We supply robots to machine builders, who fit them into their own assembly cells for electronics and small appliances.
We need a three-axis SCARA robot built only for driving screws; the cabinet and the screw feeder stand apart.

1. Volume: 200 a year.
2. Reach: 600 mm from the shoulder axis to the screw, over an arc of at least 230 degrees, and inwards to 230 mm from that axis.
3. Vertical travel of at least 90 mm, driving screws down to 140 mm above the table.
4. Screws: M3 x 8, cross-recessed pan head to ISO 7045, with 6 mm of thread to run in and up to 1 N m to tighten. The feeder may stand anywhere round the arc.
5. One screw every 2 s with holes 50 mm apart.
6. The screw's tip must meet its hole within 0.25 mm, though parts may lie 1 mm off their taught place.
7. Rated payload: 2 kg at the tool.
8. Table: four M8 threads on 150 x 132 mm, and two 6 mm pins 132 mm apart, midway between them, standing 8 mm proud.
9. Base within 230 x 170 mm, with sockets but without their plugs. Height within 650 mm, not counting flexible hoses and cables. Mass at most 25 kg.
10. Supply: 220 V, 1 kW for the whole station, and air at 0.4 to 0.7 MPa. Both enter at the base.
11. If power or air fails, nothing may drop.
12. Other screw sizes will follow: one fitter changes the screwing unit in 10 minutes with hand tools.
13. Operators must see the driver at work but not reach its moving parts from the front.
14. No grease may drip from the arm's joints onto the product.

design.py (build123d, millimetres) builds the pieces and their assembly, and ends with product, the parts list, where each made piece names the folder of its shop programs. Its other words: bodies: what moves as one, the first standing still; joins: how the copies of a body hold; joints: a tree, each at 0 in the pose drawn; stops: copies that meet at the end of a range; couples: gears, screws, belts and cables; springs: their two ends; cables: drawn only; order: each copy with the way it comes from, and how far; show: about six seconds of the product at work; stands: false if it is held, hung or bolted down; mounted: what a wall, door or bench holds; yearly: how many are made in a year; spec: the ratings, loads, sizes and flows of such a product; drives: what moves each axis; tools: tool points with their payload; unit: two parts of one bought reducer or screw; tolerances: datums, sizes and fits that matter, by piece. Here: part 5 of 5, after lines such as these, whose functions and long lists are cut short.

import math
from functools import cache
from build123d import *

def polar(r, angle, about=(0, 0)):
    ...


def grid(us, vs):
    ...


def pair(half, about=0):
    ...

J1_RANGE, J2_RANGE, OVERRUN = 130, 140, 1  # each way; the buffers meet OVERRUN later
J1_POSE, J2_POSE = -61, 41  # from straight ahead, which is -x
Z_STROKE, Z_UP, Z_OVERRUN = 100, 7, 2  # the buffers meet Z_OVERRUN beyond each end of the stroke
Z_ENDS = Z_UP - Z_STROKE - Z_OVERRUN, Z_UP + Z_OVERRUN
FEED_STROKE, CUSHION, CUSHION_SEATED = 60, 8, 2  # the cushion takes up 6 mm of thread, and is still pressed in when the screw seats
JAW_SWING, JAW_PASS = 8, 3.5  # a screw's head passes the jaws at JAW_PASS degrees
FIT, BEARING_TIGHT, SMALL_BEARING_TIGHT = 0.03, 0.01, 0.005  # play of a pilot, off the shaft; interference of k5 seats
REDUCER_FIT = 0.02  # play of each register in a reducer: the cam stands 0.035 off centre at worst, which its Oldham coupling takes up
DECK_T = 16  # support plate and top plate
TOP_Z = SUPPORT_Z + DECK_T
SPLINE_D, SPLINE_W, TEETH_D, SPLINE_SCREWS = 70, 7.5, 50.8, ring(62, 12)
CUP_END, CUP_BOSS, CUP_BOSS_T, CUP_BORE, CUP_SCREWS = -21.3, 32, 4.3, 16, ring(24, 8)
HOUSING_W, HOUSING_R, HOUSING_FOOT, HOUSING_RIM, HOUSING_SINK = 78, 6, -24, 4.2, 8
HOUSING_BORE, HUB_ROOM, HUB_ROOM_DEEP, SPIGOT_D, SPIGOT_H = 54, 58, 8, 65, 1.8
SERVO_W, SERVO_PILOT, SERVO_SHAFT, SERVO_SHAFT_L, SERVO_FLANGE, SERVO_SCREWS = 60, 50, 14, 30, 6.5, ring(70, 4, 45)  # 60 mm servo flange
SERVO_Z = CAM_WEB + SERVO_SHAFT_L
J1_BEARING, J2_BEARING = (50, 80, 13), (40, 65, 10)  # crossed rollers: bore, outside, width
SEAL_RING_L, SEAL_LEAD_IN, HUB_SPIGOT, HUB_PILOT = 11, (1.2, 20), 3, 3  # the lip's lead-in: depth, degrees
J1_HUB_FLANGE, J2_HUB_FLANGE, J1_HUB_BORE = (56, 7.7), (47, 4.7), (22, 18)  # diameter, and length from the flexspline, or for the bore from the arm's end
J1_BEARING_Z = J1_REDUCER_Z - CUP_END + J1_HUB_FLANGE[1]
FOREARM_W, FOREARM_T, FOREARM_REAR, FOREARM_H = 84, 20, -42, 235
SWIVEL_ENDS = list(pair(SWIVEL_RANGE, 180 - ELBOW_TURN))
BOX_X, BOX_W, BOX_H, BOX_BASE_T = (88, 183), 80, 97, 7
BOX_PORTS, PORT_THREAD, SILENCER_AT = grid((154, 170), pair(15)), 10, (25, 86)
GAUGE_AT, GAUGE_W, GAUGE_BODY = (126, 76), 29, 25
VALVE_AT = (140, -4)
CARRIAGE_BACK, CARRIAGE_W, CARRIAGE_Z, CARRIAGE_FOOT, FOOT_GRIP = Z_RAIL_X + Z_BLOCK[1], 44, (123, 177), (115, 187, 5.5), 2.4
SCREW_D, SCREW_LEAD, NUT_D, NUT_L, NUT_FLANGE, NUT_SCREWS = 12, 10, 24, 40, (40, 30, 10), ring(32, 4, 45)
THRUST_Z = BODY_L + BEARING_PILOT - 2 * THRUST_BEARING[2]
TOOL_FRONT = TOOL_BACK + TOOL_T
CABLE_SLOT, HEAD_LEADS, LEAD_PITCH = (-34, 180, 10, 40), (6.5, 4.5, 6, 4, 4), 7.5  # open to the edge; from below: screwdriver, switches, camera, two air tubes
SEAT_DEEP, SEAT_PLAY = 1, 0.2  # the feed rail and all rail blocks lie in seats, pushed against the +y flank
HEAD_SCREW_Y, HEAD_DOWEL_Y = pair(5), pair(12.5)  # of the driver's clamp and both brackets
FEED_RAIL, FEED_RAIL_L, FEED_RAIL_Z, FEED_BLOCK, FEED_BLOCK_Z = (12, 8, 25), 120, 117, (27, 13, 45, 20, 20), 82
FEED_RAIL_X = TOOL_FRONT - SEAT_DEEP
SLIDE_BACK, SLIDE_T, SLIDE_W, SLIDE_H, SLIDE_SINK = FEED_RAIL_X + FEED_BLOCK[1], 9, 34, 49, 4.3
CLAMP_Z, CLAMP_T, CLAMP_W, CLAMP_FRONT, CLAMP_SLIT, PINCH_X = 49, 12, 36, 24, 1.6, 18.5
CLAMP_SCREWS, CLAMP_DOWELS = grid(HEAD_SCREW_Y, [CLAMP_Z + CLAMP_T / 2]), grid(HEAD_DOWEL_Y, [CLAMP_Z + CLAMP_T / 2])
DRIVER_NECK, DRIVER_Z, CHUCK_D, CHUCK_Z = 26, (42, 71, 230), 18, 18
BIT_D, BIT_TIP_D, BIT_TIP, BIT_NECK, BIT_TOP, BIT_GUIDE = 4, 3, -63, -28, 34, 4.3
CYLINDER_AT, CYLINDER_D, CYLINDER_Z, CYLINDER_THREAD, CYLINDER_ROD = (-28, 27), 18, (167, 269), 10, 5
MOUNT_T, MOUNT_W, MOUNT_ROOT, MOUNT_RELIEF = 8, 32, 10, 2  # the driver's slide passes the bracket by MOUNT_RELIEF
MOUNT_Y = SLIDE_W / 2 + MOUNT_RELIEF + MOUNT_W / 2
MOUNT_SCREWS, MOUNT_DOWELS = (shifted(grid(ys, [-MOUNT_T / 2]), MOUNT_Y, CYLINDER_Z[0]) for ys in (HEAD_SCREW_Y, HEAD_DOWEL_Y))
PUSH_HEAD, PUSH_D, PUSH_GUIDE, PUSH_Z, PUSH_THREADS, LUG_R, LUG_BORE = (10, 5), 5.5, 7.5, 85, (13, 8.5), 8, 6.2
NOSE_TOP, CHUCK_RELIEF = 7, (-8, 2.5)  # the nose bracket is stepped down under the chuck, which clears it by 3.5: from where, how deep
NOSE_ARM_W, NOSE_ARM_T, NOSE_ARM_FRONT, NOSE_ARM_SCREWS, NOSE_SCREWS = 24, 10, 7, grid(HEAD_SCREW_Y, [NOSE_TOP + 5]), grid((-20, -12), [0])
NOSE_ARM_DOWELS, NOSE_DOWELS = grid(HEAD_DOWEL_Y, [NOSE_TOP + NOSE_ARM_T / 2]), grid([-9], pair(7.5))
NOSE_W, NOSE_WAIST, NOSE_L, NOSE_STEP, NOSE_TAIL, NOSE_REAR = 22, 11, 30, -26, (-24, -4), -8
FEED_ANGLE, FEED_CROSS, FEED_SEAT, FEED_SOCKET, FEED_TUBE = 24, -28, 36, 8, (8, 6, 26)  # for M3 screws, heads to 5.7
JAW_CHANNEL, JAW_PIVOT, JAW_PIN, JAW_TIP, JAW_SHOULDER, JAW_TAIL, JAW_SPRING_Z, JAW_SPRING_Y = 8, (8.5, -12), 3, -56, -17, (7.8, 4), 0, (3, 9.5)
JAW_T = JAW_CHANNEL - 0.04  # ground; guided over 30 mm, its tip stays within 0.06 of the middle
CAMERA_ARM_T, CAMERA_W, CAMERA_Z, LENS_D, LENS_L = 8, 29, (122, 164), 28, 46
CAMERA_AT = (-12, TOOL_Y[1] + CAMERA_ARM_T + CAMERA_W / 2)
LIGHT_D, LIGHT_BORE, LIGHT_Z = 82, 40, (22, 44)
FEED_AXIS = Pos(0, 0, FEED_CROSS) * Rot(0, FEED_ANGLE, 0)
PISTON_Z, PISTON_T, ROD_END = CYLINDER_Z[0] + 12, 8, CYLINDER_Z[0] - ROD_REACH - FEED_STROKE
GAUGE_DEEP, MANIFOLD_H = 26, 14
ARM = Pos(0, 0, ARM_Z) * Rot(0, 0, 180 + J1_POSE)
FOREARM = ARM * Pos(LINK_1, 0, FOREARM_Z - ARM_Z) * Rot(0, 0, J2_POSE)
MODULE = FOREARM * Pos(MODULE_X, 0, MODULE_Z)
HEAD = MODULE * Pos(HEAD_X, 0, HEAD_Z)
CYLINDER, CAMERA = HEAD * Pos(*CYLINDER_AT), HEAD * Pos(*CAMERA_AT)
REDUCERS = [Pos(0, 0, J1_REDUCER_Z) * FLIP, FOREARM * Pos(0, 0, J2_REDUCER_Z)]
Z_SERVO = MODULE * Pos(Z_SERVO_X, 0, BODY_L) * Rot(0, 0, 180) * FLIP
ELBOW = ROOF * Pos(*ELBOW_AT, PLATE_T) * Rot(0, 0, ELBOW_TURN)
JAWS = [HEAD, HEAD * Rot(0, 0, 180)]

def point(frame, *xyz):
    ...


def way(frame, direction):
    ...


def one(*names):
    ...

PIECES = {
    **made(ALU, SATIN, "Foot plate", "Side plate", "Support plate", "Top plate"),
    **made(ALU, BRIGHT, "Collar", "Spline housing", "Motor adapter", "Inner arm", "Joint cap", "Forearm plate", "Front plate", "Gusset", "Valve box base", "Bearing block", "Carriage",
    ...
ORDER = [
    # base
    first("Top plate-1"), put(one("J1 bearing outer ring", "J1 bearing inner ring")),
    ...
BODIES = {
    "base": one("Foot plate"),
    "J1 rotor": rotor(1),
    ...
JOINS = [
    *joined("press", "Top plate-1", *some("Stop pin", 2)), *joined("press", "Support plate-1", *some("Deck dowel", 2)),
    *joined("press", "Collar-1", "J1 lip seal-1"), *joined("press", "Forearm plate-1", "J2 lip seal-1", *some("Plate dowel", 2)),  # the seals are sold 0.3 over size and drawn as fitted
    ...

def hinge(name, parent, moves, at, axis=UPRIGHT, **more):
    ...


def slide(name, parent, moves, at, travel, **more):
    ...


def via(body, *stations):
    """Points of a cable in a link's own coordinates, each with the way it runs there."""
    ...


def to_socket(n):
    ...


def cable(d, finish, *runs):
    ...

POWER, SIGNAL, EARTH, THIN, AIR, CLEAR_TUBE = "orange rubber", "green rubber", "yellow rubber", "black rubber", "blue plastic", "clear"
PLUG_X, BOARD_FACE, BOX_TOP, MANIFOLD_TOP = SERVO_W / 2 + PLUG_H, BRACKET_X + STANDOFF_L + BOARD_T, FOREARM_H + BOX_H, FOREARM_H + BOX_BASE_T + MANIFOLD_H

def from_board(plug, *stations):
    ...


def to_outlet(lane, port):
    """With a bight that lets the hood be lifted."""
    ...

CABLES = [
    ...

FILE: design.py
    cable(HEAD_LEADS[1], THIN, from_board("J7", (84, 1, 100, (-0.1, -0.6, 1)), (91, -16, 163, (0, 0.1, 1))), to_socket(2)),
    cable(2.5, THIN, via("head", (CAMERA_AT[0] + CAMERA_W / 2, CAMERA_AT[1], 150, "+x"), (CAMERA_AT[0] + 27, CAMERA_AT[1], 136, "-z"), (CAMERA_AT[0] + 27, CAMERA_AT[1], LIGHT_Z[1], "-z"))),
    # air to the outlets, the silencer and the pressure switch, each with a bight that lets the hood be lifted by 70
    *[cable(4, AIR, to_outlet(lane, port)) for lane, port in zip((-18, -10, -22, -14), BOX_PORTS)],
    cable(4, AIR, via("forearm", (150, VALVE_AT[1] + 20, MANIFOLD_TOP - 7, "+y"), (162, 31, MANIFOLD_TOP - 7, "+x"), (177, 32, 264, "+z"), (177, 32, 278, "+z"), (163, 32, 292, "-x"), (122, 32, 286, "-x"), (108, 27, 299, "+z"),
                      (108, 25, 309, "+z"), (BOX_X[0] + 8, SILENCER_AT[0], FOREARM_H + SILENCER_AT[1], "-x"))),
    cable(4, AIR, via("forearm", (120, 8, MANIFOLD_TOP, "+z"), (120, 8, 268, "+z"), (133, 8, 280, "+x"), (163, 8, 279, "+x"), (176, 5, 291, "+z"), (166, 2, 303, (-1, -0.4, 0.2)), (142, -2, 301, (-1, 0.3, 0.3)),
                      (GAUGE_AT[0] + 6, BOX_W / 2 - GAUGE_DEEP, FOREARM_H + GAUGE_AT[1], "+y"))),
]


def drives_a_screw(n):
    """Z sets the shut jaws over the hole; the turning bit finds the cross, pushes the screw into its hole, and the cushion runs it home."""
    start = 7200 * (n - 1)
    return [{"move": {"Z": -85}, "seconds": 0.4},
            {"move": {"feed": 16, "spindle": start + 1200}, "seconds": 0.2},
            {"move": {"feed": 10, "left jaw": JAW_PASS, "right jaw": JAW_PASS, "spindle": start + 1800}, "seconds": 0.1},
            {"move": {"feed": 0, "cushion": CUSHION - 1, "spindle": start + 3000}, "seconds": 0.2},
            {"move": {"cushion": CUSHION_SEATED, "left jaw": 0, "right jaw": 0, "spindle": start + 7200}, "seconds": 0.7}]


def held(datums, faces=(), rounds=(), zone=0.05, place=0.03):
    return {"general": "ISO 2768-mK", "datums": datums, "features": [{"at": p, "place": place} for p in faces] + [{"at": p, "position": zone} for p in rounds]}


def hub_held(bearing, flange):
    """The flexspline's pilot and face, to the bearing's shoulder and seat."""
    r = (bearing[0] + BEARING_TIGHT) / 2
    return held([[r + 2, 0, -flange[1]], [r, 0, -flange[1] - bearing[2] / 2]], [[*polar(CUP_BOSS / 2 - 1, 22.5), 0]], [[(CUP_BORE - REDUCER_FIT) / 2, 0, HUB_PILOT / 2]], RUN_OUT, 0.02)


RUN_OUT = 0.01
TOLERANCES = {
    # From the rail's seat to the bit, and to its guide in the nose, five places of 0.025 and three of 0.03 add up to 0.08 (root sum of squares), in 0.15 of room.
    "Tool plate": held([[TOOL_FRONT, 20, FEED_RAIL_Z], [TOOL_FRONT - 2, *NOSE_ARM_DOWELS[0]]], [[FEED_RAIL_X, 0, FEED_RAIL_Z + 10], [FEED_RAIL_X + SEAT_DEEP / 2, FEED_RAIL[0] / 2, FEED_RAIL_Z]],
                       [[TOOL_FRONT - 2, *MOUNT_DOWELS[0]]]),
    "Driver slide": held([[SLIDE_BACK, 0, FEED_BLOCK_Z], [SLIDE_BACK - SEAT_DEEP / 2, FEED_BLOCK[0] / 2, FEED_BLOCK_Z]], [[SLIDE_BACK + SLIDE_T, 0, FEED_BLOCK_Z]], [[SLIDE_BACK + SLIDE_T - 2, *CLAMP_DOWELS[0]]]),
    "Driver clamp": held([[SLIDE_BACK + SLIDE_T, 0, CLAMP_T / 2], [SLIDE_BACK + SLIDE_T + 2, HEAD_DOWEL_Y[0], CLAMP_T / 2]], rounds=[[-DRIVER_NECK / 2, 0, CLAMP_T / 2]]),
    "Nose bracket": held([[TOOL_FRONT, 0, NOSE_ARM_T / 2], [TOOL_FRONT + 2, HEAD_DOWEL_Y[0], NOSE_ARM_T / 2]], rounds=[[*NOSE_DOWELS[0], 2]]),
    "Nose": held([[NOSE_REAR, 0, NOSE_TOP], [*NOSE_DOWELS[0], NOSE_TOP - 2]], [[x, y, JAW_SHOULDER] for x, y in grid(pair(JAW_CHANNEL / 2), pair(JAW_PIVOT[0]))], [[-BIT_GUIDE / 2, 0, 0]], place=0.015),
    "Jaw": held([[-JAW_T / 2, JAW_PIVOT[0], JAW_SHOULDER]], [[JAW_T / 2, JAW_PIVOT[0], JAW_SHOULDER]], place=0.005),
    "Cylinder bracket": held([[TOOL_FRONT, MOUNT_Y, -MOUNT_T / 2], [TOOL_FRONT + 2, MOUNT_DOWELS[0][0], -MOUNT_T / 2]], [[CYLINDER_AT[0] + 8, CYLINDER_AT[1], 0]]),
    # Each pair of registers between a circular spline and its flexspline is cut in one set-up: three run-outs of 0.01 add up to 0.017 (root sum of squares), where the set allows 0.02.
    "Top plate": held([[J1_BEARING[1] / 2 - 2, 0, J1_BEARING_Z - TOP_Z], [J1_BEARING[1] / 2, 0, DECK_T - 3]], rounds=[[SPIGOT_D / 2, 0, SPIGOT_H]], zone=RUN_OUT),
    "Spline housing": held([[SPIGOT_D / 2 + 1, 0, HOUSING_FOOT], [(SPIGOT_D - REDUCER_FIT) / 2, 0, HOUSING_FOOT - SPIGOT_H / 2]], [[SPLINE_D / 2 - 1, 0, 0]], [[SPLINE_D / 2, 0, HOUSING_RIM / 2]], RUN_OUT, 0.02),
    "Shoulder hub": hub_held(J1_BEARING, J1_HUB_FLANGE),
    "Elbow hub": hub_held(J2_BEARING, J2_HUB_FLANGE),
    "Motor adapter": held([[SPLINE_D / 2 - 1, 0, SPLINE_W], [SPLINE_D / 2, 0, SPLINE_W - 1]], rounds=[[SERVO_PILOT / 2, 0, SERVO_Z - 3]], zone=0.02),
}

product = {
    "name": "Screw-locking SCARA robot, three axes, 600 mm",
    "yearly": 200,
    "pieces": PIECES,
    "bodies": BODIES,
    "joins": JOINS,
    "joints": [
        hinge("J1", "base", "inner arm", point(ARM, 0, 0, 0), range=[-J1_RANGE - J1_POSE, J1_RANGE - J1_POSE]),
        hinge("J2", "inner arm", "forearm", point(FOREARM, 0, 0, 0), range=[-J2_RANGE - J2_POSE, J2_RANGE - J2_POSE]),
        slide("Z", "forearm", "head", point(MODULE, CARRIAGE_BACK, 0, CARRIAGE_Z[0]), list(Z_ENDS)),
        slide("feed", "head", "push rod", point(CYLINDER, 0, 0, PISTON_Z), [0, FEED_STROKE]),
        slide("cushion", "push rod", "driver", point(CYLINDER, 0, 0, CLAMP_Z), [0, CUSHION]),
        hinge("spindle", "driver", "spindle", point(HEAD, 0, 0, DRIVER_Z[0])),
        hinge("J1 motor", "base", "J1 rotor", point(REDUCERS[0], 0, 0, SERVO_Z)),
        hinge("J2 motor", "forearm", "J2 rotor", point(REDUCERS[1], 0, 0, SERVO_Z)),
        hinge("ball screw", "forearm", "ball screw", point(MODULE, 0, 0, THRUST_Z)),
        hinge("Z motor", "forearm", "Z rotor", point(Z_SERVO, 0, 0, 0)),
        hinge("conduit swivel", "forearm", "conduit elbow", point(ELBOW, 0, 0, 0), slack=True, range=SWIVEL_ENDS),
        *[hinge(name, "head", name, point(j, 0, *JAW_PIVOT), way(j, "+x"), range=[0, JAW_SWING]) for name, j in zip(("left jaw", "right jaw"), JAWS)],
    ],
    "stops": [
        {"joint": "Z", "at": Z_ENDS[1], "between": ["Carriage-1", "Z buffer-3"]}, {"joint": "Z", "at": Z_ENDS[0], "between": ["Ball nut-1", "Z buffer-1"]},
        {"joint": "cushion", "at": 0, "between": ["Driver clamp-1", "Push rod washer-1"]}, {"joint": "cushion", "at": CUSHION, "between": ["Driver clamp-1", "Push rod-1"]},
        *[{"joint": "conduit swivel", "at": end, "between": ["Conduit elbow-1", "Swivel buffer-1"]} for end in SWIVEL_ENDS],
    ],
    "couples": [
        {"follows": "J1 motor", "drive": "J1", "ratio": -80, "between": ["J1 wave generator-1", "J1 flexspline-1"], "unit": True},
        {"follows": "J2 motor", "drive": "J2", "ratio": 50, "between": ["J2 wave generator-1", "J2 flexspline-1"], "unit": True},
        {"follows": "ball screw", "drive": "Z", "ratio": -360 / SCREW_LEAD, "between": ["Ball screw-1", "Ball nut-1"], "unit": True},
        {"follows": "Z motor", "drive": "ball screw", "between": ["Motor pulley-1", "Screw pulley-1"], "belt": "Timing belt-1"},
    ],
    "springs": [
        {"copy": "Cushion spring-1", "from": ["driver", point(CYLINDER, 0, 0, CLAMP_Z + CLAMP_T)], "to": ["push rod", point(CYLINDER, 0, 0, PUSH_Z)]},
        *[{"copy": f"Jaw spring-{k + 1}", "from": ["head", point(j, 0, JAW_SPRING_Y[0], JAW_SPRING_Z)], "to": [name, point(j, 0, JAW_SPRING_Y[1], JAW_SPRING_Z)]}
          for k, (name, j) in enumerate(zip(("left jaw", "right jaw"), JAWS))],
    ],
    "drives": [
        {"joint": "J1", "by": one("J1 servo", "J1 servo rotor"), "rated": 34, "peak": 74, "speed": 375},
        {"joint": "J2", "by": one("J2 servo", "J2 servo rotor"), "rated": 24, "peak": 56, "speed": 600},
        {"joint": "Z", "by": one("Z servo", "Z servo rotor"), "rated": 180, "peak": 520, "speed": 830, "brake": True},
        {"joint": "feed", "by": one("Feed cylinder", "Feed cylinder rod"), "rated": 80, "peak": 120, "speed": 300},
        {"joint": "spindle", "by": one("Screwdriver body", "Screwdriver chuck"), "rated": 0.55, "peak": 1.2, "speed": 6000},
    ],
    "tools": [{"on": "Bit-1", "at": point(HEAD, 0, 0, BIT_TIP), "payload_kg": 2}],
    "cables": CABLES,
    "order": ORDER,
    "tolerances": TOLERANCES,
    "show": [  # the next screw is blown into the jaws on the way, once the upper reed switch reports the bit up
        {"move": {"Z": Z_UP, "feed": FEED_STROKE}, "seconds": 0.4},
        {"move": {"J1": 85, "J2": 30, "conduit swivel": -15}, "seconds": 1.1},
        *drives_a_screw(1),
        {"move": {"Z": 0, "feed": FEED_STROKE, "cushion": 0}, "seconds": 0.4},
        {"move": {"J1": 110, "J2": -115, "conduit swivel": 140}, "seconds": 1.1},
        *drives_a_screw(2),
        {"move": {"Z": 0, "cushion": 0}, "seconds": 0.4},
        {"move": {"J1": 0, "J2": 0, "conduit swivel": 0}, "seconds": 1},
    ],
    "stands": False,
    "mounted": ["Foot plate-1"],
    "spec": {
        "grams": 20000, "volts": 220, "watts": 1000,
        "flows": [{"of": "air", "in": point(HEAD * FEED_AXIS, 0, 0, FEED_SEAT - FEED_SOCKET + FEED_TUBE[2] - 1), "out": point(HEAD, 0, 0, 1 - NOSE_L), "open": {"feed": FEED_STROKE}, "bore": 5.7}],  # blows the screw to the jaws
    },
}
